Subject: Positioner for sculptures

Hello,

We run a conservation laboratory that records sculptures for museums. Our measuring head stands fixed on its own foundation, so the sculpture has to move. We need a four-axis positioner: three straight axes and a turntable. We and our partner laboratories will take three a year.

It must carry 150 kg, centred on the table. Pieces are up to 1 m tall and sweep a circle of up to 600 mm. We need 800 mm of travel across the head's view, 500 mm towards the head and 600 mm upwards, each at 50 mm/s, and endless turning at 30 degrees a second. A taught position should come back within 0.1 mm, also at the rim of the piece. At least half the circle round the sculpture must stay open to view. If the power fails, the sculpture must not sink.

We load from a trolley, so the table must come down to 1.25 m or less. Our mounting plugs need a 42 mm H7 bore in the middle of the table, open for at least 15 mm. The floor space is 3.2 m across the view by 2.8 m, everything that moves included, under a 3.2 m ceiling. The machine may weigh 1.6 t. The room is dry, with some plaster dust, and the machine runs a few hours a day.

The supply is 400 V three-phase, with motors of 3 kW in all. The controls stand in a separate cabinet, and the machine should unplug from it.

This is a middle-priced machine. A general machine-building shop will make it, without tooling bought for this job. It can't machine anything wider than 1 m, and its coating baths take 1.5 m for zinc and 2 m for phosphate.

Kind regards

**Design reasoning**

## What the sculpture asks of each axis

The lift with its table weighs about 170 kg by estimate, so with the sculpture 320 kg hang on it. At 0.5 m/s² that is 320 × (9.81 + 0.5) = 3.3 kN. The lowest slide moves everything above the base, about 1,160 kg: 580 N to accelerate and some 110 N of friction, 0.7 kN in all.

The 0.1 mm at the rim is the hard demand on the turntable. At 300 mm radius, one arc minute of play already costs 0.09 mm.

## Where the lift stands

| Choice | Taken | Weighed against it | Why that loses |
|---|---|---|---|
| Lift | column behind the table | single-stage lift under the table | the crossed slides end at 635 mm; 600 of stroke and 450 of guide length on top give about 1.7 m, against 1.25 m |
| Frame | bolted steel beams, each milled alone | one welded frame | the lower rails are 1,200 mm apart; the shop machines 1 m |
| Beam material | steel | aluminium of the same section | a third of the stiffness |
| Linear drive | ball screw | rack and pinion | 3.3 kN on a 40 mm pinion needs 66 N m and adds backlash; the screw needs 2.9 N m |
| Turntable drive | strain wave reducer | worm gear | wear opens play that the 0.1 mm can't spare |

From the floor up come the base with the X rails, a carriage with the Y bed, a saddle with the column, the lift and the turntable. The table axis stands 555 mm in front of the column. Only the bracket's two cheeks rise beside the sculpture, which leaves about 270° open.

At the end of Y the axis lies 166 mm outside the line of feet. The sculpture then tips with 150 × 0.166 = 25 kg m. Base and bed, about 700 kg, hold with 700 × 0.6 = 420 kg m.

## One beam for the whole frame

All ten beams start as 120 × 120 × 16 hollow section, milled to 110 mm square with an 11 mm wall. The 5 mm removed per side also leaves metal for a 3 mm shoulder beside each rail. M8 threads at 50 mm pitch, in rows 60 mm apart, take gussets and plates. Dowelled flanges, bars and ties set the distance between beams, so nobody measures rails apart.

The column is two such beams. With the lift at the top, the sculpture's 1,470 N × 0.555 m = 816 N m bends them over 1,284 mm: 816,000 × 1,284 / (206,000 × 2 × 7.2 × 10⁶) = 0.35 mm per metre of tilt. Tapered side plates, 358 mm wide at the foot, reduce that.

## Guides and screws

Every slide has two size 35 rails and four long blocks. Even with all 320 kg placed on the table axis, a lift block sees 3,140 × 555 / 450 / 2 = 1.9 kN against a rating of 60.2 kN. I choose the size for stiffness. One rail of each pair is the master: its blocks lie against pins, and the others find their own place before they are tightened.

All three screws are 25 × 5. At 50 mm/s they turn at 600 rev/min. The longest spans 1.7 m; with a 22 mm core it whirls at 2.45 × 5,120 × 0.0055 / 1.7² = 24 Hz, or 1,430 rev/min. Two angular contact bearings hold the driven end, and the other end floats.

| Axis | Needed | Drive's continuous limit | Motor and gearing give |
|---|---|---|---|
| X | 0.7 kN, 0.6 N m at the screw | 5 N m | 12 N m |
| Y | 0.4 kN, 0.4 N m | 5 N m | 12 N m |
| Z | 3.3 kN, 2.9 N m | 8 N m | 12 N m |
| C | (6.8 + 1.9) kg m² × 1 rad/s² = 9 N m, plus rotor and friction | 50 N m | reducer rated 137 N m |

Four 750 W servos use the 3 kW exactly. They are larger than the work needs, but share one power class and one flange. X, Y and Z have a 5:1 planetary stage. A ball screw runs back under load, so the Z motor has a spring brake. It must hold 3,140 × 0.005 / 6.28 = 2.5 N m at the screw, or 0.5 N m at the motor.

## Turntable with its motor underneath

Motor, 100:1 reducer, crossed roller bearing and spindle share one axis. The motor hangs 345 mm below the shelf's top, which sets the lowest table height: with the lower buffers just touching, it clears the deck by 19 mm. The spindle's spigot fills 10 mm of the platter's 42 mm bore and leaves 20 mm for the mounting plugs. No cable reaches the platter, so it turns endlessly.

A knock of 250 N at the top of a 1 m piece tips it with 250 N m. On a 270 mm plinth, a 45 kg piece holds with only 441 × 0.135 = 60 N m, and even 150 kg with 1,470 × 0.135 = 198 N m. So four acetal clamps hold the plinth, screwed into four rows of M8 threads in the platter. The two far clamps must each hold (250 − 60) / 0.25 / 2 = 380 N. Their levers make that 380 × 58 / 20 = 1.1 kN at the screw, which pulls 2 / (0.2 × 0.008) = 1,250 N when tightened to 2 N m. A very light piece asks 250 / 0.25 / 2 × 58 / 20 = 1.45 kN, so the torque must rise; whether acetal bears that without creeping has to be worked out. Each clamp has a foot that is set to the plinth's height. Plinths 15 to 45 mm high need screws of 40 to 70 mm; for the clamps, only 60 mm ones are in the parts list so far.

## Running into the ends

Two polyurethane buffers stand at each end of each slide, between frame parts and never on a guide block. At 1.4 kN/mm each, the peak thrust of 12.4 kN squeezes them 12.4 / 2.8 = 4.4 mm. Limit sensors switch 9 mm earlier on X and Y, and 6 mm earlier on Z.

## What three machines a year allow

No piece needs a mould or press tool. Jigs serve the repeated hole patterns.

| Pieces | Material | Process and what it asks |
|---|---|---|
| Base, carriage, bed and column beams | S355 hollow section | sawn, milled, tapped; phosphated, the 2,150 mm base beams painted |
| Beam plugs | S235 | laser-cut, welded in |
| Gussets, belly web, deck, end and middle plates, foot rib, column ties and feet, motor plates, covers, caps | S235 plate | laser-cut; drilled or bored where a fit or thread needs it; zinc |
| Arched flanges | S235 plate, 20 mm | laser-cut, bent, milled where the end plate lies; zinc |
| Column sides, back web | S235, 8 mm | laser-cut; hot-dip zinc, as they exceed 1.5 m |
| X and Y ties | S235 plate | laser-cut, faced to 23 mm, pads to 20 |
| Cleats, crossing plates, root blocks, stops | S235 bar | sawn, drilled |
| End bars, nut bar, nut housings, X bearing block, head cleats | S235 bar | milled, bored |
| Trays and guards | S235 sheet, 4 mm | laser-cut, bent |
| Pillars; spindle | 11SMnPb30; C45 | turned |
| Lift plate, back plate, cheeks, shelf, platter | 6061 plate | routed |
| Hub, table housing, cover, motor adapter | 6061 hollow bar | turned |
| Head block | 6061 bar | milled, bored |
| Cable clips; inserts | acetal; NBR | sawn; laser-cut |
| Plinth clamps | acetal plate | routed, tapped |

Aluminium stays where weight rides on the lift or must be raised to the column's top. Rails, blocks, screws, bearings, reducer, motors, couplings, chains and sensors are bought.

## Cables through three moving joints

Each axis has a power, an encoder and a sensor cable. The X chain carries three sets, Y two and Z one, at 116 mm bend radius. An earth wire runs through each chain. Everything ends in a connector box with two sockets on the base.

## Assembly and service

1. Weld in the plugs before the beams are milled. Stand up the base, lay the X rails and fit the X drive.
2. Build the carriage aside, lower it onto its blocks, and tighten these through holes in the beams.
3. Add the bed, its rails and drive, then the saddle.
4. Raise the column; set both head cleats to one height with an indicator; fit the Z drive.
5. Fit the lift, bracket, turntable, chains and cables.

Guide blocks, ball nuts and table bearing have grease nipples. The table motor comes out downwards with the wave generator.

## Check against the brief

- Payload 150 kg: met at the lift's blocks, 1.9 of 60.2 kN, its screw, 3.3 of 16.9 kN, and the column, 3,140 × 555 / (2 × 131,000) = 6.7 of 355 N/mm²; the whole path is to be load-tested.
- Travel: met, 914, 599 and 708 mm between limit sensors.
- Speeds and endless turning: met; 50 mm/s takes 3,000 rev/min at the motor, about its rated speed, and 30°/s takes 500.
- Return within 0.1 mm: to be tested.
- Open view: met, about 270°.
- Holding without power: to be tested; the Z brake must hold 0.5 N m at the motor.
- Lowest table: met, 1,115 mm at the limit sensor.
- Mounting bore: met, 42 H7, 20 mm free.
- Piece size: met; the cheeks leave 359 mm of radius.
- Floor: met, about 2.78 × 2.38 m with floor cables, their cover and all travel.
- Height: met, 2.83 m with a 1 m piece fully raised.
- Mass: met by estimate, 1,400 kg.
- Supply: met, 400 V and 3 kW.
- Unplugging: met, two sockets on the base.
- Room and hours: the lift's screw is rated for (16.9 / 3.3)³ = 134 million turns, 3,700 h at full speed; its life in plaster dust isn't shown and needs a trial.
- Shop's limits: met; no bought tooling, nothing wider than 1 m to machine, and pieces too long for a bath are painted or hot-dip galvanised.
- Price: not costed; that takes suppliers' quotes and the shop's hours.

Weak spots that stay open:

- The whole machine's tilt under load isn't worked out, only the column's share. It must be measured.
- The X nut hangs from a flat tie. I estimate 0.35 mrad of twist in normal motion and 3 mrad at rated thrust, which comes only against a buffer.
- A fast run into a buffer may put about 20 kN in the screw, as the motor's inertia adds to its torque. Of the four long M8 screws under the head block, the two beside the ball screw then share 20 × 288 / 346 = 16.6 kN, and the front one sees 16.6 × 95 × 55 / (55² + 25²) = 24 kN. Class 8.8 is proof to 21 kN, so these are class 12.9, proof to 35 kN. But the head cleat there is held by friction alone, about 4 × 17 × 0.15 = 10 kN, and can slip; it needs a dowel, which the model lacks.
- Rails and screws are open. Blocks and nuts have wipers, but plaster dust must be wiped off. Whether the laboratory will do that is still to be asked; if not, bellows must be added.
- The X motor's cables lie on the floor. A soft rubber cover, 80 mm wide, comes with the machine and is pressed over them where people walk, but it remains a step to trip on. The buyer has yet to say whether the floor there can be closed to people; otherwise the cables must be led along the base.
- The turntable has no brake, and only the clamps keep a knock from toppling the sculpture onto someone. They must be tightened at every loading, and a second hold, such as a strap, must be designed before release. A piece without a plinth that they fit must first be fixed to a board.

design.py (build123d, millimetres) builds the pieces and their assembly, and ends with product, the parts list, where each made piece names the folder of its shop programs. Part 1 of 4:

FILE: design.py
"""Four-axis sculpture positioner: base, X carriage with Y bed, saddle with column, Z lift, C turntable."""
import math
from collections import defaultdict, namedtuple
from contextlib import contextmanager

from build123d import *


RIGHT, LEFT, BACK, FRONT, UP, DOWN = (1, 0, 0), (-1, 0, 0), (0, 1, 0), (0, -1, 0), (0, 0, 1), (0, 0, -1)
BOTH = (-1, 1)
ON = (Align.CENTER, Align.CENTER, Align.MIN)

# ---- Screws: ISO 4762 and ISO 10642
THREAD_PITCH = {5: 0.8, 6: 1, 8: 1.25, 20: 2.5}
CLEARANCE = {5: 5.5, 6: 6.6, 8: 9}
COUNTERBORE = {5: 9.5, 6: 11, 8: 15}
HEAD_D = {5: 8.5, 6: 10, 8: 13}
KEY_AF = {5: 4, 6: 5, 8: 6}
SUNK_HEAD = 2.24  # diameters
LEAD_IN = 0.5
FINE_PLAY, PILOT_PLAY, SPIGOT_PLAY = 0.02, 0.04, 0.18  # in the seats that centre a motor, in other bored seats, and in milled ones
DOWEL_D, DOWEL_L, DOWEL_GRIP, DOWEL_IN = 10, 40, 0.04, 10  # ISO 2338; DOWEL_IN: its depth in a beam's wall
DOWEL_SLOT_L = 12  # for the second dowel of a pair, as wide as the pin
BUNG_D, BUNG_PITCH, BUNG_L = 8, 1, 8  # DIN 906
CORD, CORD_RECESS = 2, (2.6, 1.5)  # O-rings: squeezed 25%, recess filled to 81%

# ---- Plate thicknesses
SHEET, WEB, PLATE, RIB, BAR = 4, 8, 10, 15, 20
BEND_R = 4
CORNER_R, CORNER_BREAK = 4, 0.5
FIT_GAP = 0.5  # at each end of a plate between two beams

# ---- Frame beam: a box section, milled all round
BEAM = 110
HALF = BEAM / 2
BEAM_STOCK, BEAM_STOCK_WALL, BEAM_STOCK_R = 120, 16, 24  # hot-finished hollow section EN 10210
BEAM_BORE = BEAM_STOCK - 2 * BEAM_STOCK_WALL
BEAM_WALL = (BEAM - BEAM_BORE) / 2
GROOVE_W, GROOVE_DEPTH, END_GROOVE_L, END_GROOVE_R = 22, 6, 30, 6
PITCH, ROW = 50, 30  # M8 holes along a face, and to each side of its middle
ROW_EDGE = HALF - ROW
PLUG, PLUG_T, PLUG_R, PLUG_FOOT = BEAM_BORE - 2, 12, 32, 40  # its corners clear a tap that runs through the beam's wall
CAP_SCREW = 22
CLEAT_T, CLEAT_L, CLEAT_H = 30, 100, 40
CLEAT_TAP_H, CLEAT_TAP = 22, 15

# ---- Profile rail and long block, size 35
RAIL_W, RAIL_H, RAIL_WAIST, RAIL_PITCH, RAIL_SINK = 34, 29, 25, 100, 12  # drilled to order; stock rails have holes at 80
RAIL_SHOULDER_W, RAIL_SHOULDER_H = 6, 3  # milled with the seat; the rail is pushed against it
BLOCK_H, BLOCK_W, BLOCK_L, BLOCK_STEEL, BLOCK_GAP = 55, 70, 138, 106, 7.5
BLOCK_HOLES, BLOCK_TAP, BLOCK_NIPPLE_H = (72, 50), 12, 42
BLOCK_MARK_D, BLOCK_MARK_H = 7, 14
DATUM_PINS = 90  # between the two dowels that each block of the master rail lies against
DRIVER_D = 14  # holes through the carriage beams, over the blocks' screws
PAD_L, PAD_W, PAD_SCREWS, PAD_DOWEL = 230, 106, 200, 75
TIE_W, TIE_T, TIE_OFFSET = 120, 23, 35
SINK = 10  # counterbores of the ties, stops and lift plate
BEAM_ROOM = HALF + 1  # from a beam's middle to the step of a rebate that it lies in
STOP_T, STOP_W, STOP_H, STOP_SCREWS = 30, 50, 25, 26  # keeps loose blocks on their rail; the buffers end the travel 15 before it

# ---- Buffers, two at each end of a slide: 1.4 kN a mm each, so the peak thrust squeezes them 4.4 mm
BUFFER_D, BUFFER_L, BUFFER_STUD, BUFFER_FACE = 40, 25, 20, 2
Holder = namedtuple("Holder", "length height axis")
BUFFER_BLOCK, LIFT_STOP = Holder(60, 58, 38), Holder(80, 90, 70)
HOLDER_SCREW, HOLDER_DOWEL = 12, 42  # behind the face that carries the buffer
TIE_BUFFER_X, TIE_BUFFER_IN = 89, 150  # that face from the guide blocks' middle; the buffer from the rail's middle
LIFT_STOP_Z, LIFT_BUFFER_Z, LIFT_BUFFERS_Y = 869, 1471, (35, 160)

# ---- Base
FOOT_H, FOOT_D, FOOT_T, FOOT_STUD, FOOT_INSET = 25, 130, 8, 60, 150
BASE_L = 2150
BASE_FRONT, BASE_GAUGE = -750, 1200
BASE_TOP = FOOT_H + BEAM
BASE_INNER = BASE_GAUGE / 2 - HALF
CROSS_DEPTH = 103
ARCH_W, ARCH_HALF, ARCH_FLAT, ARCH_RISE, ARCH_ANGLE, ARCH_R = 85, 645, 110, 35, 5, 40
ARCH_SCREWS_X, ARCH_SCREW_H = (15, 220, 375, BASE_INNER - CLEAT_TAP_H), 9  # the middle pair leads the X thrust into the flange
ARCH_FOOT = 43  # the dowel amid each foot's four screws, behind the end plate
MIDDLE_CLEAT_Y, MIDDLE_LOW = 475, 400  # beyond MIDDLE_LOW the buffers pass over the plate
X_BLOCK, X_BLOCK_SCREWS = (120, 68, 40), (96, 36)

# ---- X carriage and Y bed
CARRIAGE_L, CARRIAGE_SPAN = 1050, 800
ARM_FRONT = -625
ARM_TOP = BASE_TOP + BLOCK_H + BAR + BEAM
BED_L, BED_LEFT, GAUGE = 1750, -850, 500
BED_TOP = ARM_TOP + BAR + BEAM
OUTER, INNER = GAUGE / 2 + HALF, GAUGE / 2 - HALF
ROOT_H, ROOT_SHIFT = 95, -2.5
GUSSET_LOW, GUSSET_TOE, GUSSET_PEAK, GUSSET_DIP = -42, 15, 120, 40
GUSSET_SCREWS_Y = (*range(-600, -150, PITCH), 100, 200, 300, 400)
BELLY_HALF, BELLY_TOP, BELLY_END, BELLY_TIP, BELLY_R = 500, 15, -83, -178, 700
BACK_WEB_HALF, BACK_WEB_LOW, BACK_WEB_END, BACK_WEB_TOP, BACK_WEB_FLAT = 845, -20, 55, 85, 350
BACK_WEB_NOTCH, BACK_WEB_SCREWS = (160, 20), (75, 175, 275, 375, 475, 725, 825)
END_BAR_HALF, END_BAR_UP, END_BAR_DOWN = 295, 50, 55
MOTOR_BAR_T, IDLER_BAR_T, MOTOR_BAR_X = 70, 25, 890
MOTOR_BAR_ROWS = (15, 55)
NUT_BAR_W, NUT_BAR_T, NUT_BAR_SINK = 100, 39, 12
CROSSING_SCREWS = (2 * ROW, 20)

# ---- Saddle and column; outlines count from the column's face and the saddle's top
SADDLE_LEFT = -290
SADDLE_TOP = BED_TOP + BLOCK_H + BAR + BEAM
DECK_L, DECK_W = 460, 470
COLUMN_X, COLUMN_L = 335, 1600
COLUMN_Z = SADDLE_TOP + PLATE
COLUMN_FOOT_X = 385
SIDE_OUTLINE = ((67, -45), (425, -45), (425, 65), (188, 1610), (67, 1610))
OUTER_GUSSET_OUTLINE = ((-425, -45), (43, -45), (43, 255), (-24, 255), (-425, 30))
INNER_GUSSET_OUTLINE = ((-130, -45), (43, -45), (43, 210), (-10, 210), (-130, 5))
COLUMN_TIE_H, COLUMN_TIES_Z = 100, (1245, 1595, 2095)
HEAD_TOP, HEAD_T, HEAD_NOSE, HEAD_NOSE_Y = 2240, 80, 50, 10  # the nose stays behind the lift plate and between the beams
HEAD_BACK, HEAD_CLEAT_Z, HEAD_CLEAT_T, TONGUE = 95, 2120, 105, (GROOVE_W - 0.2, GROOVE_DEPTH - 1)
HEAD_UNDER = HEAD_TOP - HEAD_T
HEAD_SPARE_HOLE = (-HEAD_NOSE, 165, -63)
RIB_CLEAT_Z, RIB_NOSE = 920, 35
Z_SCREW_Y = 115

# ---- Screw drive, the same on X, Y and Z; z runs outward from the face that holds the fixed bearings
SCREW_D, SCREW_LEAD, JOURNAL_D, DRIVE_END_D, DRIVE_END_Z, LOCK_THREAD, IDLE_JOURNAL = 25, 5, 20, 17, 70, 14, 16
FIXED_D, FIXED_W = 47, 14  # 7204 B
FLOAT_D, FLOAT_W = 42, 12  # 6004
SHOULDER_D, NIP = 40, 0.6  # the outer rings stand proud by NIP, so that the cover clamps even the narrowest pair of ISO 492
LOCK_NUT_D, LOCK_NUT_T = 32, 10
COVER, COVER_T, COVER_SCREWS = 62, RIB, 44
NUT_D, NUT_L, NUT_FLANGE_D, NUT_FLANGE_T, NUT_FLATS, NUT_PCD = 40, 41, 62, 10, 48, 51  # DIN 69051
NUT_ANGLES, NUT_NIPPLE_ANGLE = (0, 45, 135, 180, 225, 315), 202.5
HOUSING_W, HOUSING_L, HOUSING_DOWN, HOUSING_SCREWS = 80, 80, 30, (60, 60)
HOUSING_SEAT, HOUSING_BORE = 45, 32
PILLAR_D, PILLAR_L, PILLARS = 18, 140, (130, 80)
PILOT_D, PILOT_L, PILLAR_STUD, PILLAR_NECK_D, PILLAR_NECK_L, TOMMY_D = 12, 4, 14, 6.2, 2, 5.5
COUPLING_Z, COUPLING_L, COUPLING_D, COUPLING_HUB_D, COUPLING_WAIST_D = 40, 90, 80, 42, 46
COUPLING_FLANGE, COUPLING_PACK, COUPLING_SPACER, COUPLING_BOLT = (21, 28), (30, 32), (34, 39), (16, 43)  # from each end
COUPLING_BORE, COUPLING_PCD, COUPLING_BOLT_D = 30, 64, 11
CLAMP_SCREW, CLAMP_L, CLAMP_SLIT, CLAMP_TAP = (-15, 6, 9), 18, 1.5, 18  # each hub's slit jaw
MOTOR_PLATE = (156, 106)
MOTOR, MOTOR_FLANGE_T, MOTOR_SPIGOT_D, MOTOR_PCD = 80, 8, 70, 90  # 80 mm servo flange
MOTOR_SHAFT_D, MOTOR_SHAFT_L, GEAR_RATIO = 19, 50, 5
Motor = namedtuple("Motor", "length sockets swing seams")  # sockets: power, encoder; swing: the side they point to
SLIDE_MOTOR = Motor(220, (125, 170), -1, (47, 99, 147))
LIFT_MOTOR = Motor(270, (120, 238), -1, (47, 99, 140, 208))
TABLE_MOTOR = Motor(195, (110, 165), 1, (60, 134))
SOCKET_Y, SOCKET_D, SOCKET_TIP, PLUG_SEAT, PLUG_L = 54, 23, 30, 18, 55  # M23

# ---- Parallel keys DIN 6885 A
PARALLEL_KEY_B = 5  # width
PARALLEL_KEY_H = 5  # height
PARALLEL_KEY_L = 25  # length over the round ends
PARALLEL_KEY_CHAMFER = 0.3  # chamfer of the long edges
Key = namedtuple("Key", "size length shaft hub")  # shaft, hub: the keyway's depth in each
SCREW_KEY, MOTOR_KEY, KEY_END = Key(PARALLEL_KEY_B, PARALLEL_KEY_L, 3, 2.3), Key(6, 25, 3.5, 2.8), 3

# ---- Grease nipples DIN 71412 A and B
GREASE_NIPPLE_D = 6  # thread, major diameter
GREASE_NIPPLE_DEEP = 5.5  # length of the thread
GREASE_NIPPLE_HEAD = 6.5  # diameter of the head's bead, which the coupler grips
Nipple = namedtuple("Nipple", "af body lean z out")  # the hexagon and its height; the head's lean, where its axis leaves the thread's, and from there to its foot
STRAIGHT_NIPPLE, ANGLED_NIPPLE, NIPPLE_TAP = Nipple(7, 3, 0, 3, 0), Nipple(9, 8, 45, 4.5, 5), 8

# ---- Circlip DIN 471
EXTERNAL_CIRCLIP_T = 1.2  # ring thickness
EXTERNAL_CIRCLIP_LUG = 4  # height of the lugs, across the ring
EXTERNAL_CIRCLIP_B = 2.6  # ring's width opposite the gap
EXTERNAL_CIRCLIP_HOLE = 2  # plier holes
EXTERNAL_CIRCLIP_WIDE = 4  # width of a lug, along the ring
EXTERNAL_CIRCLIP_GROOVE = 19  # groove diameter
EXTERNAL_CIRCLIP_GAP = 3.6  # gap between the lugs, fitted
CLIP_GROOVE_W = 1.3

# ---- Lift and bracket
LIFT_T, LIFT_W, LIFT_Z, LIFT_EYES = 30, 640, (950, 1650), 590
HUB_Z, HUB_L, HUB_PCD = 1415, 70, 180
HUB_D, HUB_BORE, HUB_SPIGOT_D, HUB_SPIGOT_L = 220, 100, 130, 5
CHEEK_T, BRACKET_W = 25, 520
BACK_X = COLUMN_X - BLOCK_H - LIFT_T - HUB_L
BACK_LOW, BACK_SPARE_HOLES = 1075, ((171, 194), (149, 171), (207, 32))
CABLE_HOLE, CHEEK_CABLE_HOLE, CABLE_HOLE_D = (20, 177), (-65, 340), 36
CABLE_HOLE_EDGE, ACCESS_D = 2, 12  # the upper clip's screws come out through the back plate
SHELF_Z, SHELF_T, SHELF_L = 1035, 30, 460
CHEEK_L, CHEEK_DROP, CHEEK_POST, CHEEK_HEEL_R, CHEEK_CLIP, CHEEK_NOSE, CHEEK_RELIEF = 630, 135, 128, 140, 70, 105, 18
CHEEK_SCREWS_Z, CHEEK_DOWELS_Z = range(1105, 1640, 106), (1158, 1582)
SHELF_SCREWS_X = (-165, -55, 55, 165)

# ---- Strain wave set, size 32
STRAIN_WAVE_CUP_OD = 110  # circular spline outer diameter, h7
STRAIN_WAVE_CUP_W = 14  # circular spline width
STRAIN_WAVE_CUP_PCD = 100  # its bolt circle
STRAIN_WAVE_CUP_N = 12  # its screws, class 12.9; some makers drill 16 from size 17 up
STRAIN_WAVE_CUP_HOLE = 5.5  # its screw holes
STRAIN_WAVE_CUP_L = 44  # length over all
STRAIN_WAVE_CUP_PD = 81.28  # pitch diameter of the teeth
STRAIN_WAVE_CUP_BOSS = 52  # output boss diameter
STRAIN_WAVE_CUP_BORE = 26  # output boss bore, H7
STRAIN_WAVE_CUP_BPCD = 40  # output bolt circle
STRAIN_WAVE_CUP_BN = 8  # output screws
STRAIN_WAVE_CUP_BHOLE = 9  # output screw holes, for M8
STRAIN_WAVE_CUP_P = 6.2  # how far the input hub stands above the circular spline
STRAIN_WAVE_CUP_HUB = 31.4  # input hub diameter
STRAIN_WAVE_CUP_WEB_BORE = 14  # through the web that the motor shaft's end is drawn against

# ---- Turntable; z counts from the top of the shelf
TABLE_X = -220
PLATTER_D, PLATTER_T, PLATTER_Z = 700, 30, 70
PLATTER_BORE, PLATTER_PCD, PLATTER_SINK = 42, 66, 12
TABLE_D, TABLE_H, TABLE_COVER_T = 220, 52, 14
NECK_D, NECK_L, NECK_BORE, TABLE_PCD, TABLE_COVER_PCD = 134, 136, 114, 190, 195
ADAPTER_T, ADAPTER_SPIGOT, ADAPTER_PCD = 14, 5, 118
MOTOR_CORD, MOTOR_GROOVE_D, MOTOR_GROOVE = 1.5, 73, (2, 1.1)  # in the adapter's face, clear of the pilot: squeezed 27%, filled to 80%
TABLE_SHAFT_L, CENTRE_TAP = 40, 16  # shaft end 19 x 40, IEC 60072, with centre hole M6, DIN 332
FILL_Z, DRAIN_Z = -95, -126
RING_BORE, RING_D, RING_W, RING_PITCH_D, RING_INNER_PCD, RING_OUTER_PCD, RING_SINK = 80, 165, 22, 124, 97, 148, 5.4
RING_Z = TABLE_H - RING_W
RING_RELIEF_D, CUP_RELIEF_D, RELIEF = 136, 85, 3
SEAL_BORE, SEAL_D, SEAL_W, SEAL_GRIP = 115, 140, 12, 0.35  # DIN 3760
SPLINE_D, SPLINE_W, SPLINE_PCD = STRAIN_WAVE_CUP_OD, STRAIN_WAVE_CUP_W, STRAIN_WAVE_CUP_PCD
CUP_BOSS_D, CUP_BORE, CUP_PCD = STRAIN_WAVE_CUP_BOSS, STRAIN_WAVE_CUP_BORE, STRAIN_WAVE_CUP_BPCD
CUP_L, CUP_BOSS_T = STRAIN_WAVE_CUP_L - STRAIN_WAVE_CUP_P, 0.084 * STRAIN_WAVE_CUP_PD
SPLINE_Z, SPLINE_TURN, WAVE_RATIO, END_WASHER_D, CLAMP_RING = -119, 15, 100, 24, (24, 56)
SPINDLE_END = SPLINE_Z + CUP_L
WAVE_WEB = NECK_L + ADAPTER_T + SPLINE_Z + SPLINE_W - TABLE_SHAFT_L
SPINDLE_D, SPINDLE_SPIGOT, SPINDLE_NOSE = 60, 10, 5
INDEX_R, INDEX_ANGLE, INDEX_TAP, INDEX_H, INDEX_W, INDEX_FOOT = 135, 70, 19, 52, 40, 36
GRIP_ROWS, GRIP_RADII, GRIP_TAP = (30, 120, 210, 300), range(135, 311, 25), 16  # M8 threads in the platter for the plinth clamps
GRIP_R, GRIP_TOE, GRIP_FOOT, GRIP_TAIL, GRIP_W = 210, 45, 20, 32, 36  # the threads in use; a clamp's toe, foot and tail from its screw
GRIP_FOOT_D, GRIP_FOOT_T, GRIP_FOOT_H = 24, 6, 70

# ---- Sensors, chains and cable ways
SENSOR_D, SENSOR_NOSE, SENSOR_TAIL, SENSOR_H, SENSOR_GAP = 12, 22, 35, 30, 2  # M12 x 1
SENSOR_PLATE_W, SENSOR_PLATE_TOP, SENSOR_SLOT = 78, 45, 63
GUARD_Z, GUARD_WING_TOP, GUARD_FRONT, GUARD_BACK, GUARD_WING = (890, 2220), 2130, 51, -42, 90
GUARD_SCREWS_Z = (970, 1170, 1670, 1920, 2170)
BOX_L, BOX_W, BOX_H, BOX_PORTS, PORT_H = 130, 36, 22, (-30, -10, 10, 30), 47
LIFT_BOX = (1190, -290)
CLIP_T, CLIP_L, CLIP_H, CLIP_NOTCH, CLIP_SCREWS = 25, 58, 42, (24, 28), 42
CLIP_POCKET = (28, 34)  # holds the insert captive
SLEEVE_D, SLEEVE_BORE = 8, 6.2
INSERT_T, INSERT_SQUEEZE, INSERT_GRIP, INSERT_SLIT, CABLE_H = 20, 1, 0.5, 1, 22
LIFT_CLIPS = ((1635, -180), (1420, -288))
TIE_CLIPS_Y = (-150, -150, -250)
LINK_PITCH, LINK_H, LINK_WALL, LINK_TURN, LINK_PIN = 60, 36, 7, 30, 10
LINK_RANGE = (-0.5, 33)
NARROW, WIDE = 64, 90
CHAIN_SIZES = (("Narrow", NARROW), ("Wide", WIDE))
CHAIN_RISE = LINK_PITCH / math.sin(math.radians(LINK_TURN / 2))
CHAIN_SEAT, CHAIN_FOOT_T, CHAIN_FOOT_L, CHAIN_SCREW, CHAIN_SCREWS = 19, 5, 72, 60, 30
CHAIN_CLAMP_X = (35, 47)
X_CHAIN_X, X_BEND_Y, X_TRAY_Z, X_TRAY_Y, X_TRAY_W = 725, -565, 90, (-600, 0), 120
Y_CHAIN_Y, Y_BEND_X, Y_TRAY_Z, Y_TRAY_X, Y_TRAY_W, Y_TRAY_LEG = -355, 410, 444.5, (25, 640), 85, 495
Z_CHAIN_Y, Z_BEND_Z, Z_GUIDE_Z, Z_GUIDE_W, Z_GUIDE_LEG, Z_GUIDE_CLEAT_Y = -150, 2205, (2055, 2555), 82, 54, -88
Z_GUIDE_ROOT, Z_GUIDE_LIP = 100, 30
X_TRAY_SCREWS_Y, Y_TRAY_SCREWS_X, X_BRACKET_SCREWS_Y = (-575, -325, -75), (75, 275, 475), (-500, -450)
Z_POST_W, Z_POST_Z, Z_POST_SCREWS_Z = 64, (1555, 1810), (1570, 1600)
CONNECTOR_Y, CONNECTOR_BOX = 175, (160, 110, 150)
POWER_D, ENCODER_D, SENSOR_CABLE_D, EARTH_D = 10, 7, 4, 3.5
CABLE_SET = ((POWER_D, -6.5), (ENCODER_D, 3), (SENSOR_CABLE_D, 9.5))  # each with its place across the set
LANE = 24  # from one cable set to the next in a chain
CHAIN_LANES = {NARROW: (-LANE / 2, LANE / 2), WIDE: (-LANE, 0, LANE)}
LUG_D, LUG_T, LUG_L, LUG_BARREL, EARTH_LEVEL, LIFT_EARTH_Z = 14, 0.8, 16, 4, 9, 1680  # DIN 46234


def at(origin, z_dir=UP, x_dir=None):
    return Plane(origin=origin, x_dir=x_dir, z_dir=z_dir).location


# A slide's frame has x along the travel and z out of the rail seats. drive: where the fixed bearings sit; out: the side of the motor.
# The rail at +y is the master. meets: at each end, the moving and the standing face between which a buffer acts.
Slide = namedtuple("Slide", "name frame on moves gauge rail blocks screw_y drive out thread nut sensors meets")
ARM_MID, SADDLE_MID = ARM_FRONT + CARRIAGE_L / 2, SADDLE_LEFT + CARRIAGE_L / 2
BUFFER_REACH = CARRIAGE_SPAN / 2 + TIE_BUFFER_X + BUFFER_L
X = Slide("X", at((0, 0, BASE_TOP), UP, BACK), "base", "bed", BASE_GAUGE, rail=(-625, 1275), blocks=[ARM_MID + s * CARRIAGE_SPAN / 2 for s in BOTH],
          screw_y=0, drive=BASE_FRONT + PLATE, out=-1, thread=1204, nut=ARM_MID - CARRIAGE_SPAN / 2 - TIE_OFFSET, sensors=(-585, -445, 1235),
          meets=((ARM_MID - BUFFER_REACH, BASE_FRONT + PLATE + ARCH_W), (ARM_MID + BUFFER_REACH, BASE_FRONT + BASE_L - PLATE - ARCH_W)))
Y = Slide("Y", at((0, 0, BED_TOP), UP, RIGHT), "bed", "column", GAUGE, rail=(-795, 790), blocks=[SADDLE_MID + s * CARRIAGE_SPAN / 2 for s in BOTH],
          screw_y=0, drive=MOTOR_BAR_X, out=1, thread=1690, nut=SADDLE_MID, sensors=(-450, 45, 750),
          meets=((SADDLE_MID - BUFFER_REACH, BED_LEFT + IDLER_BAR_T), (SADDLE_MID + BUFFER_REACH, MOTOR_BAR_X - MOTOR_BAR_T)))
# The Z rails run on beside the head block to the top of the column
Z = Slide("Z", at((COLUMN_X, 0, 0), LEFT, UP), "column", "lift", GAUGE, rail=(900, 2230), blocks=[1040, 1490],
          screw_y=Z_SCREW_Y, drive=HEAD_TOP, out=1, thread=1308, nut=1180, sensors=(937, 1095, 2201),
          meets=((LIFT_Z[0], LIFT_STOP_Z + BUFFER_L), (LIFT_BUFFER_Z + BUFFER_L, HEAD_UNDER)))

# A chain's frame stands on its fixed pin, with x toward the bend and z into the loop. lying, flying: straight links before and after the bend.
Chain = namedtuple("Chain", "slide size frame lying flying sense")
Z_GUIDE_X = COLUMN_X - BLOCK_H + CHAIN_RISE
X_CHAIN = Chain(X, "Wide", at((X_CHAIN_X, X_BEND_Y + 8 * LINK_PITCH, X_TRAY_Z + CHAIN_SEAT), UP, FRONT), 8, 1, -1)
Y_CHAIN = Chain(Y, "Narrow", at((Y_BEND_X + LINK_PITCH, Y_CHAIN_Y, Y_TRAY_Z + CHAIN_SEAT), UP, LEFT), 1, 5, -1)
Z_CHAIN = Chain(Z, "Narrow", at((Z_GUIDE_X - CHAIN_SEAT, Z_CHAIN_Y, Z_BEND_Z - LINK_PITCH), LEFT, UP), 1, 6, 1)


# ================================================================ Hole patterns
def grid(length):
    return range(PITCH // 2, length, PITCH)


def four(size, z=0, x=0, y=0):
    return [(x + a * size[0] / 2, y + b * size[1] / 2, z) for a in BOTH for b in BOTH]


def polar(r, angle, z=0):
    return r * math.cos(math.radians(angle)), r * math.sin(math.radians(angle)), z


def ring(pcd, count, z=0, start=0):
    return [polar(pcd / 2, start + 360 * k / count, z) for k in range(count)]


def level(points, z):
    return [(p[0], p[1], z) for p in points]


def rail_holes(slide):
    count = (slide.rail[1] - slide.rail[0] - 30) // RAIL_PITCH + 1
    return [sum(slide.rail) / 2 + (k - (count - 1) / 2) * RAIL_PITCH for k in range(count)]


def tie_block_holes(gauge):
    return [p for s in BOTH for p in four(BLOCK_HOLES, BAR, y=s * gauge / 2)]


def tie_beam_holes(gauge):
    return [p for s in BOTH for p in four((PAD_SCREWS, 2 * ROW), y=s * gauge / 2)]


def tie_dowels(gauge):
    return [(PAD_DOWEL, s * gauge / 2, BAR) for s in BOTH]


def tie_buffers(gauge):
    return [at((TIE_BUFFER_X, s * (gauge / 2 - TIE_BUFFER_IN), 0), DOWN, RIGHT) for s in BOTH]


def datum_pins(gauge, side=1, x=0):
    return [(x + s * DATUM_PINS / 2, side * (gauge - BLOCK_W - DOWEL_D) / 2, 0) for s in BOTH]


def housing_dowels(z, x=0, y=0):
    return [(x, y + s * HOUSING_SCREWS[1] / 2, z) for s in BOTH]


def placed(places, points):
    return [(place * Pos(*point)).position for place in places for point in points]


def end_bar_holes(rows):
    return [(s * GAUGE / 2 + r * ROW, END_BAR_UP, -z) for s in BOTH for r in BOTH for z in rows]


ARCH_SIN, ARCH_COS = math.sin(math.radians(ARCH_ANGLE)), math.cos(math.radians(ARCH_ANGLE))
ARCH_RUN = ARCH_RISE * ARCH_COS / ARCH_SIN
ARCH_EDGE_HOLES = [(s * x, ARCH_SCREW_H + ARCH_RISE * max(1 - max(x - ARCH_FLAT, 0) / ARCH_RUN, 0)) for s in BOTH for x in ARCH_SCREWS_X]
ARCH_FOOT_HOLES = [p for s in BOTH for p in four((2 * ROW, PITCH), BAR, s * BASE_GAUGE / 2, ARCH_FOOT)]
BASE_DOWELS = [(x, 0, HALF) for x in (PLATE + ARCH_FOOT, BASE_L - PLATE - ARCH_FOOT)]
X_BLOCK_DOWELS = [(s * X_BLOCK_SCREWS[0] / 2, 0, 0) for s in BOTH]
BED_DOWELS = [(x, 0, HALF) for x in (IDLER_BAR_T / 2, MOTOR_BAR_X - MOTOR_BAR_T / 2 - BED_LEFT)]
COLUMN_DOWELS = [(z - COLUMN_Z, 0, -HALF) for z in COLUMN_TIES_Z]
CROSSING_DOWELS = [(-PITCH / 2, ROW, 0), (PITCH / 2, -ROW, 0)]  # both enter the bed beam, and the first the arm too
FOOT_DOWEL = (-PAD_DOWEL, ROW, 0)
CAP_HOLES = [(s * CAP_SCREW, 0) for s in BOTH]
CLEAT_HOLES = [(0, s * ROW, CLEAT_H) for s in BOTH]
HEAD_CLEAT_HOLES = four((PITCH, 2 * ROW), CLEAT_H, -PITCH / 2)
CROSS_HOLES = four((2 * (BASE_INNER - CLEAT_TAP_H), 2 * CLEAT_TAP), y=-HALF)
STOP_HOLES = [(0, s * STOP_SCREWS / 2, STOP_H) for s in BOTH]
HOLDER_HOLES, HOLDER_DOWELS = [(-HOLDER_SCREW, s * STOP_SCREWS / 2, 0) for s in BOTH], [(-HOLDER_DOWEL, 0, 0)]
PAD_HOLES = four((PAD_SCREWS, 2 * ROW))
ROOT_HOLES = four((PITCH, 2 * ROW), BAR)
GUSSET_ARM_HOLES = [(y, -ROW_EDGE) for y in GUSSET_SCREWS_Y]
GUSSET_ROOT_HOLES = [p for s in BOTH for p in four((BEAM + BAR, 2 * ROW), x=s * GAUGE / 2, y=BAR + HALF)]
BELLY_HOLES = [(x - BELLY_HALF, 0) for x in grid(2 * BELLY_HALF)]
BACK_WEB_HOLES = [(s * x, 0) for s in BOTH for x in BACK_WEB_SCREWS]
NUT_BAR_HOLES = [p for s in BOTH for p in four((PITCH, 2 * ROW), y=s * GAUGE / 2)]
DECK_HOLES = [(x, s * (GAUGE / 2 - ROW)) for s in BOTH for x in grid(DECK_L)]
SIDE_HOLES = [(HALF + ROW, PLATE + z) for z in grid(COLUMN_L)] + [(k * PITCH, -ROW_EDGE) for k in range(2, 9)]
OUTER_GUSSET_HOLES = [(ROW_EDGE, PLATE + z) for z in grid(COLUMN_L)[1:5]] + [(-k * PITCH, -ROW_EDGE) for k in range(2, 9)]
INNER_GUSSET_HOLES = [(ROW_EDGE, PLATE + z) for z in grid(COLUMN_L)[1:4]] + [(-k * PITCH, -ROW_EDGE) for k in range(3)]
COLUMN_TIE_HOLES = [p for s in BOTH for p in four((PITCH, 2 * ROW), y=s * GAUGE / 2)]
RIB_HOLES = four((2 * CLEAT_TAP, 2 * (INNER - CLEAT_TAP_H)), x=HALF)
NUT_HOLES = [polar(NUT_PCD / 2, a) for a in NUT_ANGLES]
NUT_NIPPLE = at(polar(NUT_FLANGE_D / 2, NUT_NIPPLE_ANGLE, -NUT_FLANGE_T / 2), polar(1, NUT_NIPPLE_ANGLE), DOWN)
BLOCK_NIPPLE = at((BLOCK_L / 2, 0, BLOCK_NIPPLE_H), RIGHT)
TABLE_NIPPLE = (-TABLE_D / 2, 0, RING_Z + RING_W / 2)
TABLE_BUNGS = [((SPIGOT_PLAY - NECK_D) / 2, 0, z) for z in (FILL_Z, DRAIN_Z)]
CLAMP_HOLES = [(*CLAMP_SCREW[:2], z) for z in (CLAMP_SCREW[2], COUPLING_L - CLAMP_SCREW[2])]
COVER_HOLES = four((COVER_SCREWS, COVER_SCREWS))
MOTOR_HOLES = ring(MOTOR_PCD, 4, start=45)
ADAPTER_HOLES = ring(ADAPTER_PCD, 4, start=-20)
HUB_HOLES = ring(HUB_PCD, 12, start=15)
LIFT_BLOCK_HOLES = [p for z in Z.blocks for s in BOTH for p in four(BLOCK_HOLES, LIFT_T, z - HUB_Z, s * GAUGE / 2)]
LIFT_NUT_HOLES = four(HOUSING_SCREWS, LIFT_T, Z.nut - HUB_Z, Z_SCREW_Y)
LIFT_NUT_DOWELS, TIE_NUT_DOWELS = housing_dowels(0, Z.nut - HUB_Z, Z_SCREW_Y), housing_dowels(0, TIE_OFFSET)
LIFT_DATUM_PINS = [p for z in Z.blocks for p in datum_pins(GAUGE, x=z - HUB_Z)]
LIFT_BUFFERS = [at((LIFT_BUFFER_Z - HUB_Z, y, 0), DOWN, RIGHT) for y in LIFT_BUFFERS_Y]
LIFT_EYE_HOLES = [(LIFT_Z[1] - HUB_Z, s * LIFT_EYES / 2, LIFT_T / 2) for s in BOTH]
LIFT_POST_HOLES = [(z - HUB_Z, Z_CHAIN_Y, LIFT_T) for z in Z_POST_SCREWS_Z]
CHEEK_HOLES = [(-CHEEK_T / 2, z - SHELF_Z) for z in CHEEK_SCREWS_Z]
CHEEK_DOWELS = [(-CHEEK_T / 2, z - SHELF_Z, 0) for z in CHEEK_DOWELS_Z]
SHELF_HOLES = [(x, s * (BRACKET_W - CHEEK_T) / 2, SHELF_T) for s in BOTH for x in SHELF_SCREWS_X]
CLIP_HOLES = [(0, s * CLIP_SCREWS / 2, CLIP_H) for s in BOTH]
LIMIT_PLATE_HOLES = [(s * PITCH / 2, -ROW_EDGE) for s in BOTH]
HOME_PLATE_HOLES = four((PITCH, 2 * ROW), y=-HALF)
CONNECTOR_HOLES = four((4 * PITCH, 2 * ROW), WEB)
INDEX_FRAME = Rot(0, 0, INDEX_ANGLE) * at((INDEX_R + HEAD_D[8] / 2 + SENSOR_GAP + SENSOR_NOSE - SHEET, INDEX_W / 2, 0), UP, FRONT)
INDEX_HOLES = [(INDEX_W / 2 + s * 10, INDEX_FOOT - 10) for s in BOTH]


# ================================================================ Features, used inside BuildPart
def mouths(points, way):
    return Locations(*[at(p, way) for p in points])


def drilled(points, d, way=UP, depth=None):
    with mouths(points, way):
        Hole(d / 2, depth)


def tapped(points, d, depth, way=UP):
    """Blind threads, with the core drilled three pitches deeper."""
    with mouths(points, way):
        Hole(d / 2, depth)
        Hole(round(d - THREAD_PITCH[d], 1) / 2, depth + 3 * THREAD_PITCH[d])


def reamed(points, way=UP, depth=None, tight=False):
    """Dowel holes, tight in the piece that keeps the pin. The fitter reams each pair in line; here each is reamed alone"""
    drilled(points, DOWEL_D - DOWEL_GRIP * tight, way, depth)


def dowel_slot(pair):
    """The outline of the slot for a pair's second dowel; it points at the first."""
    first, second = (Vector(p) for p in level(pair, 0))
    with BuildSketch(Plane(second, second - first, UP), mode=Mode.PRIVATE) as slot:
        SlotOverall(DOWEL_SLOT_L, DOWEL_D)
    return slot.sketch


def hole_and_slot(pair, thickness):
    """Takes two dowels that stand in another piece: the hole places this one and the slot clocks it, however their distance scatters."""
    reamed(pair[:1])
    extrude(dowel_slot(pair), thickness, dir=UP, mode=Mode.SUBTRACT)


def counterbored(points, d, sink, way=UP):
    with mouths(points, way):
        CounterBoreHole(CLEARANCE[d] / 2, COUNTERBORE[d] / 2, sink)


def countersunk(points, d, way=UP):
    with mouths(points, way):
        CounterSinkHole(CLEARANCE[d] / 2, SUNK_HEAD * d / 2, counter_sink_angle=90)


def seat(point, d, depth=None, way=UP):
    """An H7 bore with its lead-in."""
    with mouths([point], way):
        Hole(d / 2, depth)
        Cone(d / 2 - LEAD_IN, d / 2 + LEAD_IN, 2 * LEAD_IN, align=(Align.CENTER, Align.CENTER, Align.MAX), mode=Mode.SUBTRACT)


def rod(d, z0, z1, mode=Mode.ADD):
    with Locations((0, 0, z0)):
        Cylinder(d / 2, z1 - z0, align=ON, mode=mode)


def slab(x, y, z, mode=Mode.ADD):
    with Locations((sum(x) / 2, sum(y) / 2, sum(z) / 2)):
        Box(abs(x[1] - x[0]), abs(y[1] - y[0]), abs(z[1] - z[0]), mode=mode)


def span(size):
    return -size / 2, size / 2


def hexagon(af, z0, z1, mode=Mode.ADD):
    with BuildSketch(Plane.XY.offset(z0)) as section:
        RegularPolygon(af / 2, 6, major_radius=False)
    extrude(section.sketch, z1 - z0, mode=mode)


def plate(corners, thickness, radius=CORNER_R):
    with BuildSketch() as outline:
        Polygon(*corners, align=None)
        fillet(outline.vertices(), radius)
    extrude(outline.sketch, thickness, dir=UP)


def oblong(x, y):
    return (x[0], y[0]), (x[1], y[0]), (x[1], y[1]), (x[0], y[1])


def mirrored(right_half):
    return [*right_half, *[(-x, y) for x, y in reversed(right_half)]]


def turned(profile):
    """Revolves (diameter, z) corners about z; a third number chamfers that corner."""
    with BuildSketch(Plane.XZ) as section:
        Polygon(*[(d / 2, z) for d, z in chamfered(profile)], align=None)
    revolve(section.sketch, Axis.Z)


def chamfered(profile):
    points = []
    for k, (d, z, *size) in enumerate(profile):
        if not size:
            points.append((d, z))
            continue
        for other in (profile[k - 1], profile[(k + 1) % len(profile)]):
            step = Vector((other[0] - d) / 2, other[1] - z).normalized() * size[0]
            points.append((d + 2 * step.X, z + step.Y))
    return points


def angle(length, foot, leg):
    """A bent angle along x, its outer corner on the x axis: the foot runs toward +y, the leg toward +z."""
    with BuildSketch(Plane.YZ) as section:
        Polygon((0, 0), (foot, 0), (foot, SHEET), (SHEET, SHEET), (SHEET, leg), (0, leg), align=None)
        fillet(section.vertices().sort_by_distance((SHEET, SHEET))[0], BEND_R)
        fillet(section.vertices().sort_by_distance((0, 0))[0], BEND_R + SHEET)
    extrude(section.sketch, length, dir=RIGHT)


def beam(length):
    """The frame beam along x, with a groove and two rows of M8 holes in each side."""
    with BuildSketch(Plane.YZ) as section:
        RectangleRounded(BEAM_STOCK, BEAM_STOCK, BEAM_STOCK_R)
        Rectangle(BEAM, BEAM, mode=Mode.INTERSECT)
        RectangleRounded(BEAM_BORE, BEAM_BORE, BEAM_STOCK_R - BEAM_STOCK_WALL, mode=Mode.SUBTRACT)
        with Locations((-HALF, 0), (HALF, 0)):
            Rectangle(2 * GROOVE_DEPTH, GROOVE_W, mode=Mode.SUBTRACT)
    extrude(section.sketch, length)
    for side in BOTH:
        wall_holes([(x, side * HALF, r * ROW) for x in grid(length) for r in BOTH], (0, side, 0))


def wall_holes(points, way, d=8):
    drilled(points, d, way, BEAM_WALL + 1)


def hole_rows(places, side=1):
    wall_holes([(x, r * ROW, side * HALF) for x in places for r in BOTH], (0, 0, side))


def wall_dowels(points, way, tight=False):
    reamed(points, way, BEAM_WALL + 1, tight)


def rail_seat(slide, start):
    slab([x - start for x in slide.rail], (RAIL_W / 2, RAIL_W / 2 + RAIL_SHOULDER_W), (HALF, HALF + RAIL_SHOULDER_H))
    wall_holes([(x - start, 0, HALF) for x in rail_holes(slide)], UP)
    if slide is not Z:
        wall_holes([(end + s * STOP_T / 2 - start, y, HALF) for s, end in zip(BOTH, slide.rail) for _, y, _ in STOP_HOLES], UP)


def buffer_seats(places, depth):
    """The threads and dowel holes of buffer blocks under a plate."""
    tapped(placed(places, HOLDER_HOLES), 8, depth, DOWN)
    reamed(placed(places, HOLDER_DOWELS), DOWN, DOWEL_IN + 2, tight=True)


def pillar_seats(points, way=UP):
    """Bored in one set-up with the seat that they surround."""
    drilled(points, PILOT_D, way, PILOT_L + 1)


def fixed_seat(x=0, y=0):
    """The seat of a screw's two fixed bearings under z = 0, with the threads of its cover."""
    seat((x, y, 0), FIXED_D, 2 * FIXED_W - NIP)
    drilled([(x, y, 0)], SHOULDER_D)
    tapped(four((COVER_SCREWS, COVER_SCREWS), 0, x, y), 6, 15)


# ================================================================ Beams and their fittings
FOOT_PLACES = (FOOT_INSET, BASE_L / 2, BASE_L - FOOT_INSET)


def make_base_beam():
    with BuildPart() as p:
        beam(BASE_L)
        rail_seat(X, BASE_FRONT)
        with BuildSketch(Plane.XY.offset(HALF)):
            with Locations((0, 0), (BASE_L, 0)):
                RectangleRounded(2 * END_GROOVE_L, GROOVE_W, END_GROOVE_R)
        extrude(amount=-GROOVE_DEPTH, mode=Mode.SUBTRACT)
        hole_rows([x + s * PITCH / 2 for x, _, _ in BASE_DOWELS for s in BOTH])
        wall_dowels(BASE_DOWELS, UP, tight=True)
        wall_holes([(x, 0, -HALF) for x in FOOT_PLACES], DOWN, 20)
    return p.part


def make_carriage_beam():
    middle = CARRIAGE_L / 2
    blocks = [middle + s * CARRIAGE_SPAN / 2 for s in BOTH]
    crossings, foot = [Pos(s * GAUGE / 2 - ARM_FRONT, 0, HALF) for s in BOTH], Pos(COLUMN_FOOT_X - SADDLE_LEFT, 0, HALF)
    with BuildPart() as p:
        beam(CARRIAGE_L)
        slab((0, CARRIAGE_L), span(GROOVE_W), (HALF - GROOVE_DEPTH, HALF), Mode.SUBTRACT)
        hole_rows(grid(CARRIAGE_L))
        hole_rows([middle + s * PITCH / 2 for s in BOTH] + [x + s * PAD_SCREWS / 2 for x in blocks for s in BOTH], -1)
        drilled([point for x in blocks for point in four(BLOCK_HOLES, HALF, x)], DRIVER_D)
        wall_dowels([(x + s * PAD_DOWEL, 0, -HALF) for s, x in zip(BOTH, blocks)], DOWN)
        wall_dowels(placed(crossings, CROSSING_DOWELS[:1]) + placed([foot], [FOOT_DOWEL]), UP)
    return p.part


def make_bed_beam():
    crossings = [at((s * BASE_GAUGE / 2 - BED_LEFT, 0, -HALF), UP, BACK) for s in BOTH]
    with BuildPart() as p:
        beam(BED_L)
        rail_seat(Y, BED_LEFT)
        hole_rows([IDLER_BAR_T / 2] + [MOTOR_BAR_X - x - BED_LEFT for x in MOTOR_BAR_ROWS])
        wall_dowels(BED_DOWELS, UP, tight=True)
        wall_holes(placed(crossings, four(CROSSING_SCREWS)), DOWN)
        wall_dowels(placed(crossings, CROSSING_DOWELS), DOWN)
    return p.part


def make_column_beam():
    stop = [Pos(LIFT_STOP_Z - COLUMN_Z, 0, HALF)]
    with BuildPart() as p:
        beam(COLUMN_L)
        rail_seat(Z, COLUMN_Z)
        hole_rows([x for x in grid(COLUMN_L) if Z.rail[0] < COLUMN_Z + x < Z.rail[1]])
        hole_rows([z + s * PITCH / 2 - COLUMN_Z for z in COLUMN_TIES_Z for s in BOTH], -1)
        wall_dowels(COLUMN_DOWELS, DOWN, tight=True)
        wall_holes(placed(stop, HOLDER_HOLES), UP)
        wall_dowels(placed(stop, HOLDER_DOWELS), UP, tight=True)
    return p.part


def make_beam_plug():
    """It clears the rolled bore and its corners, and stands on its foot while it is welded."""
    with BuildPart() as p:
        with BuildSketch():
            RectangleRounded(PLUG, PLUG, PLUG_R)
            with Locations((0, -BEAM_BORE / 4)):
                RectangleRounded(PLUG_FOOT, BEAM_BORE / 2, CORNER_R)
        extrude(amount=PLUG_T)
        drilled(CAP_HOLES, 8)
    return p.part


def make_beam_cap():
    with BuildPart() as p:
        plate(oblong(span(BEAM), span(BEAM)), WEB)
        countersunk(level(CAP_HOLES, WEB), 8)
    return p.part


def make_cleat():
    with BuildPart() as p:
        Box(CLEAT_T, CLEAT_L, CLEAT_H, align=ON)
        drilled(CLEAT_HOLES, CLEARANCE[8])
        drilled([(0, s * CLEAT_TAP, CLEAT_TAP_H) for s in BOTH], 8, RIGHT)
    return p.part


def make_head_cleat():
    """The lift hangs from these: the tongue takes the moment in the beam's groove, four screws the weight."""
    height = (HEAD_UNDER - HEAD_CLEAT_Z - HEAD_CLEAT_T, HEAD_UNDER - HEAD_CLEAT_Z)
    with BuildPart() as p:
        slab(height, span(CLEAT_L), (0, CLEAT_H))
        slab(height, span(TONGUE[0]), (-TONGUE[1], 0))
        drilled(HEAD_CLEAT_HOLES, CLEARANCE[8])
        drilled([(0, s * CLEAT_TAP, CLEAT_TAP_H) for s in BOTH], CLEARANCE[8], RIGHT)
    return p.part


def make_rail_stop():
    with BuildPart() as p:
        Box(STOP_T, STOP_W, STOP_H, align=ON)
        counterbored(STOP_HOLES, 8, SINK)
    return p.part


def buffer_holder(holder):
    """Carries a buffer on its face at x = 0. A dowel takes the push, two screws the moment."""
    slab((-holder.length, 0), span(STOP_W), (0, holder.height))
    counterbored(level(HOLDER_HOLES, holder.height), 8, SINK)
    reamed(HOLDER_DOWELS, DOWN, DOWEL_IN + 2)
    tapped([(0, 0, holder.axis)], 8, BUFFER_STUD + 2, RIGHT)


def make_buffer_block():
    with BuildPart() as p:
        buffer_holder(BUFFER_BLOCK)
    return p.part


def make_lift_stop():
    with BuildPart() as p:
        buffer_holder(LIFT_STOP)
    return p.part


# ================================================================ Base
def end_plate(thickness):
    edge = BASE_INNER - FIT_GAP
    plate(mirrored([(edge, -CROSS_DEPTH), (edge, BAR), (ARCH_FLAT, BAR + ARCH_RISE)]), thickness)
    drilled(CROSS_HOLES + ARCH_EDGE_HOLES, CLEARANCE[8])


def make_front_plate():
    with BuildPart() as p:
        end_plate(RIB)
        with BuildSketch():
            RectangleRounded(COVER + 2, COVER + 2, CORNER_R)
        extrude(amount=RIB, mode=Mode.SUBTRACT)
        drilled(four(X_BLOCK_SCREWS), CLEARANCE[8])
        hole_and_slot(X_BLOCK_DOWELS, RIB)
        drilled(four(PILLARS), 8)
        pillar_seats(four(PILLARS, RIB))
    return p.part


def make_rear_plate():
    with BuildPart() as p:
        end_plate(PLATE)
    return p.part


def make_middle_plate():
    edge = BASE_INNER - FIT_GAP
    with BuildPart() as p:
        plate(mirrored([(edge, -CROSS_DEPTH), (edge, CROSS_DEPTH - BEAM), (MIDDLE_LOW, CROSS_DEPTH - BEAM), (RIB_NOSE, RIB_NOSE)]), RIB)
        drilled(CROSS_HOLES, CLEARANCE[8])
        seat((0, 0, RIB), FLOAT_D)
    return p.part


ARCH_SKEW = BAR / 2 * math.tan(math.radians(ARCH_ANGLE / 2))


def make_arched_flange():
    def skin(z, shift):
        return mirrored([(ARCH_HALF, z), (ARCH_FLAT + ARCH_RUN + shift, z), (ARCH_FLAT + shift, z + ARCH_RISE)])

    under, over = skin(0, -ARCH_SKEW), skin(BAR, ARCH_SKEW)
    with BuildPart() as p:
        with BuildSketch(Plane.XZ) as section:
            Polygon(*over, *reversed(under), align=None)
            for corners, radius in (([under[2], under[3], over[1], over[4]], ARCH_R), ([over[2], over[3], under[1], under[4]], ARCH_R + BAR)):
                fillet([section.vertices().sort_by_distance(c)[0] for c in corners], radius)
        extrude(amount=ARCH_W, dir=BACK)
        counterbored(ARCH_FOOT_HOLES, 8, 8)
        reamed([(s * BASE_GAUGE / 2, ARCH_FOOT, 0) for s in BOTH], DOWN, DOWEL_IN + 2)
        tapped([(x, 0, z) for x, z in ARCH_EDGE_HOLES], 8, 14, FRONT)
    return p.part


def make_x_bearing_block():
    with BuildPart() as p:
        slab(span(X_BLOCK[0]), span(X_BLOCK[1]), (-X_BLOCK[2], 0))
        fixed_seat()
        tapped(four(X_BLOCK_SCREWS), 8, 18)
        reamed(X_BLOCK_DOWELS, UP, RIB + 2, tight=True)
    return p.part

# ================================================================ X carriage and Y bed
def tie(gauge):
    """A flat bar, faced underneath, with a pad milled to thickness for a guide block at each end. Either end can take the datum pins."""
    inner, outer = (gauge - PAD_W) / 2, (gauge + PAD_W) / 2
    half = [(TIE_OFFSET + TIE_W / 2, inner), (PAD_L / 2, inner), (PAD_L / 2, outer), (-PAD_L / 2, outer), (-PAD_L / 2, inner), (TIE_OFFSET - TIE_W / 2, inner)]
    plate(half + [(x, -y) for x, y in reversed(half)], TIE_T, 2 * CORNER_R)
    for side in BOTH:
        slab(span(PAD_L), (side * (gauge / 2 - BEAM_ROOM), side * outer), (BAR, TIE_T), Mode.SUBTRACT)
        reamed(datum_pins(gauge, side), tight=True)
    counterbored(tie_block_holes(gauge), 8, SINK)
    counterbored(tie_beam_holes(gauge), 8, SINK, DOWN)
    reamed(tie_dowels(gauge), tight=True)
    buffer_seats(tie_buffers(gauge), TIE_T)


def make_x_tie():
    with BuildPart() as p:
        tie(BASE_GAUGE)
        counterbored(four(HOUSING_SCREWS, TIE_T, TIE_OFFSET), 8, SINK)
        hole_and_slot(TIE_NUT_DOWELS, TIE_T)
    return p.part


def make_y_tie():
    with BuildPart() as p:
        tie(GAUGE)
    return p.part


def make_nut_bar():
    with BuildPart() as p:
        Box(NUT_BAR_W, GAUGE + PAD_W, NUT_BAR_T, align=ON)
        for side in BOTH:  # milled as thick as the ties' pads, which sets the nut's height
            slab(span(NUT_BAR_W), (side * (GAUGE / 2 - BEAM_ROOM), side * OUTER), (BAR, NUT_BAR_T), Mode.SUBTRACT)
        counterbored(four(HOUSING_SCREWS, NUT_BAR_T), 8, NUT_BAR_SINK)
        reamed(housing_dowels(NUT_BAR_T))
        counterbored(NUT_BAR_HOLES, 8, SINK, DOWN)
    return p.part


def make_crossing_plate():
    with BuildPart() as p:
        Box(PAD_L, CLEAT_L, BAR, align=ON)
        drilled(PAD_HOLES, CLEARANCE[8])
        counterbored(four(CROSSING_SCREWS), 8, SINK, DOWN)
        reamed(CROSSING_DOWELS, tight=True)
    return p.part


def make_root_block():
    with BuildPart() as p:
        with Locations((0, ROOT_SHIFT)):
            Box(BEAM, ROOT_H, BAR, align=ON)
        drilled(ROOT_HOLES, CLEARANCE[8])
        for side in BOTH:
            tapped([(side * HALF, r * ROW, BAR / 2) for r in BOTH], 8, 15, (side, 0, 0))
    return p.part


def make_arm_gusset():
    def saddle(y):  # rises to both sides of a bed beam
        gap = HALF + FIT_GAP
        right = [(HALF + BAR, GUSSET_PEAK), (gap, GUSSET_PEAK), (gap, BAR - CORNER_R)]
        return [(y + a, b) for a, b in mirrored(right)]

    rear = ARM_FRONT + CARRIAGE_L
    with BuildPart() as p:
        plate([(ARM_FRONT, GUSSET_LOW), (rear, GUSSET_LOW), (rear, GUSSET_TOE), *saddle(GAUGE / 2), (GUSSET_DIP, GUSSET_TOE),
               (-GUSSET_DIP, GUSSET_TOE), *saddle(-GAUGE / 2), (ARM_FRONT, GUSSET_TOE)], WEB)
        drilled(GUSSET_ARM_HOLES + GUSSET_ROOT_HOLES, CLEARANCE[8])
    return p.part


def make_belly_web():
    with BuildPart() as p:
        with BuildSketch() as outline:
            Polygon((0, BELLY_TIP), *mirrored([(BELLY_HALF, BELLY_END), (BELLY_HALF, BELLY_TOP)]), align=None)
            fillet(outline.vertices().sort_by(Axis.Y)[1:], CORNER_R)
            fillet(outline.vertices().sort_by(Axis.Y)[0], BELLY_R)
        extrude(amount=WEB)
        drilled(BELLY_HOLES, CLEARANCE[8])
    return p.part


def make_back_web():
    near, far = ((BASE_GAUGE + s * BACK_WEB_NOTCH[0]) / 2 for s in BOTH)
    over_arm = [(near, BACK_WEB_LOW), (near, BACK_WEB_NOTCH[1]), (far, BACK_WEB_NOTCH[1]), (far, BACK_WEB_LOW)]
    with BuildPart() as p:
        plate(mirrored([*over_arm, (BACK_WEB_HALF, BACK_WEB_LOW), (BACK_WEB_HALF, BACK_WEB_END), (BACK_WEB_FLAT, BACK_WEB_TOP)]), WEB)
        drilled(BACK_WEB_HOLES, CLEARANCE[8])
    return p.part


def end_bar(thickness, rows):
    """Lies on both bed beams and hangs down between them."""
    slab(span(2 * END_BAR_HALF), (0, END_BAR_UP), (-thickness, 0))
    slab(span(2 * (INNER - FIT_GAP)), (-END_BAR_DOWN, 0), (-thickness, 0))
    counterbored(end_bar_holes(rows), 8, SINK, BACK)
    reamed([(s * GAUGE / 2, END_BAR_UP, -thickness / 2) for s in BOTH], BACK)


def make_y_motor_bar():
    with BuildPart() as p:
        end_bar(MOTOR_BAR_T, MOTOR_BAR_ROWS)
        fixed_seat()
        tapped(four(PILLARS), 8, PILLAR_STUD + 2)
        pillar_seats(four(PILLARS))
    return p.part


def make_y_idler_bar():
    with BuildPart() as p:
        end_bar(IDLER_BAR_T, [IDLER_BAR_T / 2])
        seat((0, 0, 0), FLOAT_D)
    return p.part


# ================================================================ Saddle and column
def make_deck():
    with BuildPart() as p:
        plate(oblong((0, DECK_L), span(DECK_W)), PLATE)
        drilled(DECK_HOLES, CLEARANCE[8])
    return p.part


def make_column_foot():
    with BuildPart() as p:
        plate(oblong(span(PAD_L), span(BEAM - 2 * FIT_GAP)), PLATE)
        drilled(PAD_HOLES, CLEARANCE[8])
        reamed([FOOT_DOWEL], tight=True)
        countersunk([(COLUMN_X + HALF - COLUMN_FOOT_X, s * CAP_SCREW) for s in BOTH], 8, DOWN)
    return p.part


def make_column_side():
    with BuildPart() as p:
        plate(SIDE_OUTLINE, WEB)
        drilled(SIDE_HOLES, CLEARANCE[8])
    return p.part


def make_outer_gusset():
    with BuildPart() as p:
        plate(OUTER_GUSSET_OUTLINE, WEB)
        drilled(OUTER_GUSSET_HOLES, CLEARANCE[8])
    return p.part


def make_inner_gusset():
    with BuildPart() as p:
        plate(INNER_GUSSET_OUTLINE, WEB)
        drilled(INNER_GUSSET_HOLES, CLEARANCE[8])
    return p.part


def tie_place(z):
    return at((COLUMN_X + BEAM, 0, z), RIGHT, DOWN)


def make_column_tie():
    with BuildPart() as p:
        plate(oblong(span(COLUMN_TIE_H), span(GAUGE + PAD_W)), PLATE)
        drilled(COLUMN_TIE_HOLES, CLEARANCE[8])
        drilled([(s * ROW, Z_GUIDE_CLEAT_Y) for s in BOTH], 8)
        drilled([(0, y + s * CLIP_SCREWS / 2) for y in TIE_CLIPS_Y[1:] for s in BOTH], 6)
        reamed([(0, s * GAUGE / 2) for s in BOTH])
    return p.part


def make_foot_rib():
    edge = INNER - FIT_GAP
    nose = [(0, Z_SCREW_Y + 2 * RIB_NOSE), (-RIB_NOSE, Z_SCREW_Y + RIB_NOSE), (-RIB_NOSE, Z_SCREW_Y - RIB_NOSE), (0, Z_SCREW_Y - 2 * RIB_NOSE)]
    with BuildPart() as p:
        plate([(0, -edge), (BEAM, -edge), (BEAM, edge), (0, edge), *nose], RIB)
        drilled(RIB_HOLES, CLEARANCE[8])
        seat((0, Z_SCREW_Y, 0), FLOAT_D, way=DOWN)
    return p.part


def make_head_block():
    edge = INNER - FIT_GAP
    with BuildPart() as p:
        slab((0, HEAD_BACK), (-edge, edge), (-HEAD_T, 0))
        slab((-HEAD_NOSE, 0), (HEAD_NOSE_Y, edge), (-HEAD_T, 0))
        fixed_seat(0, Z_SCREW_Y)
        tapped(four(PILLARS[::-1], y=Z_SCREW_Y), 8, PILLAR_STUD + 2)
        pillar_seats(four(PILLARS[::-1], y=Z_SCREW_Y))
        tapped(level(RIB_HOLES, -HEAD_T), 8, 28, DOWN)
        tapped([HEAD_SPARE_HOLE], 8, 16, LEFT)
    return p.part


# ================================================================ Screw drive
def make_nut_housing():
    top = [at((0, BLOCK_H, HOUSING_L / 2), BACK, UP)]
    with BuildPart() as p:
        slab(span(HOUSING_W), (-HOUSING_DOWN, BLOCK_H), (0, HOUSING_L))
        seat((0, 0, 0), NUT_D, HOUSING_SEAT, DOWN)
        drilled([(0, 0, 0)], HOUSING_BORE)
        tapped(NUT_HOLES, 6, 13, DOWN)
        tapped(placed(top, four(HOUSING_SCREWS)), 8, 16, BACK)
        reamed(placed(top, housing_dowels(0)), BACK, DOWEL_L / 2 + 2, tight=True)
    return p.part


def make_bearing_cover():
    with BuildPart() as p:
        plate(oblong(span(COVER), span(COVER)), COVER_T)
        Hole(SHOULDER_D / 2)
        drilled(COVER_HOLES, CLEARANCE[6])
    return p.part


PILLAR_PROFILE = [(0, -PILLAR_STUD), (8, -PILLAR_STUD, 0.8), (8, -PILOT_L - PILLAR_NECK_L), (PILLAR_NECK_D, -PILOT_L - PILLAR_NECK_L), (PILLAR_NECK_D, -PILOT_L),
                  (PILOT_D - FINE_PLAY, -PILOT_L, LEAD_IN), (PILOT_D - FINE_PLAY, 0), (PILLAR_D, 0, LEAD_IN), (PILLAR_D, PILLAR_L, LEAD_IN),
                  (PILOT_D - FINE_PLAY, PILLAR_L), (PILOT_D - FINE_PLAY, PILLAR_L + PILOT_L, LEAD_IN), (0, PILLAR_L + PILOT_L)]
PILLAR_TAP, TOMMY_Z = 16, 20
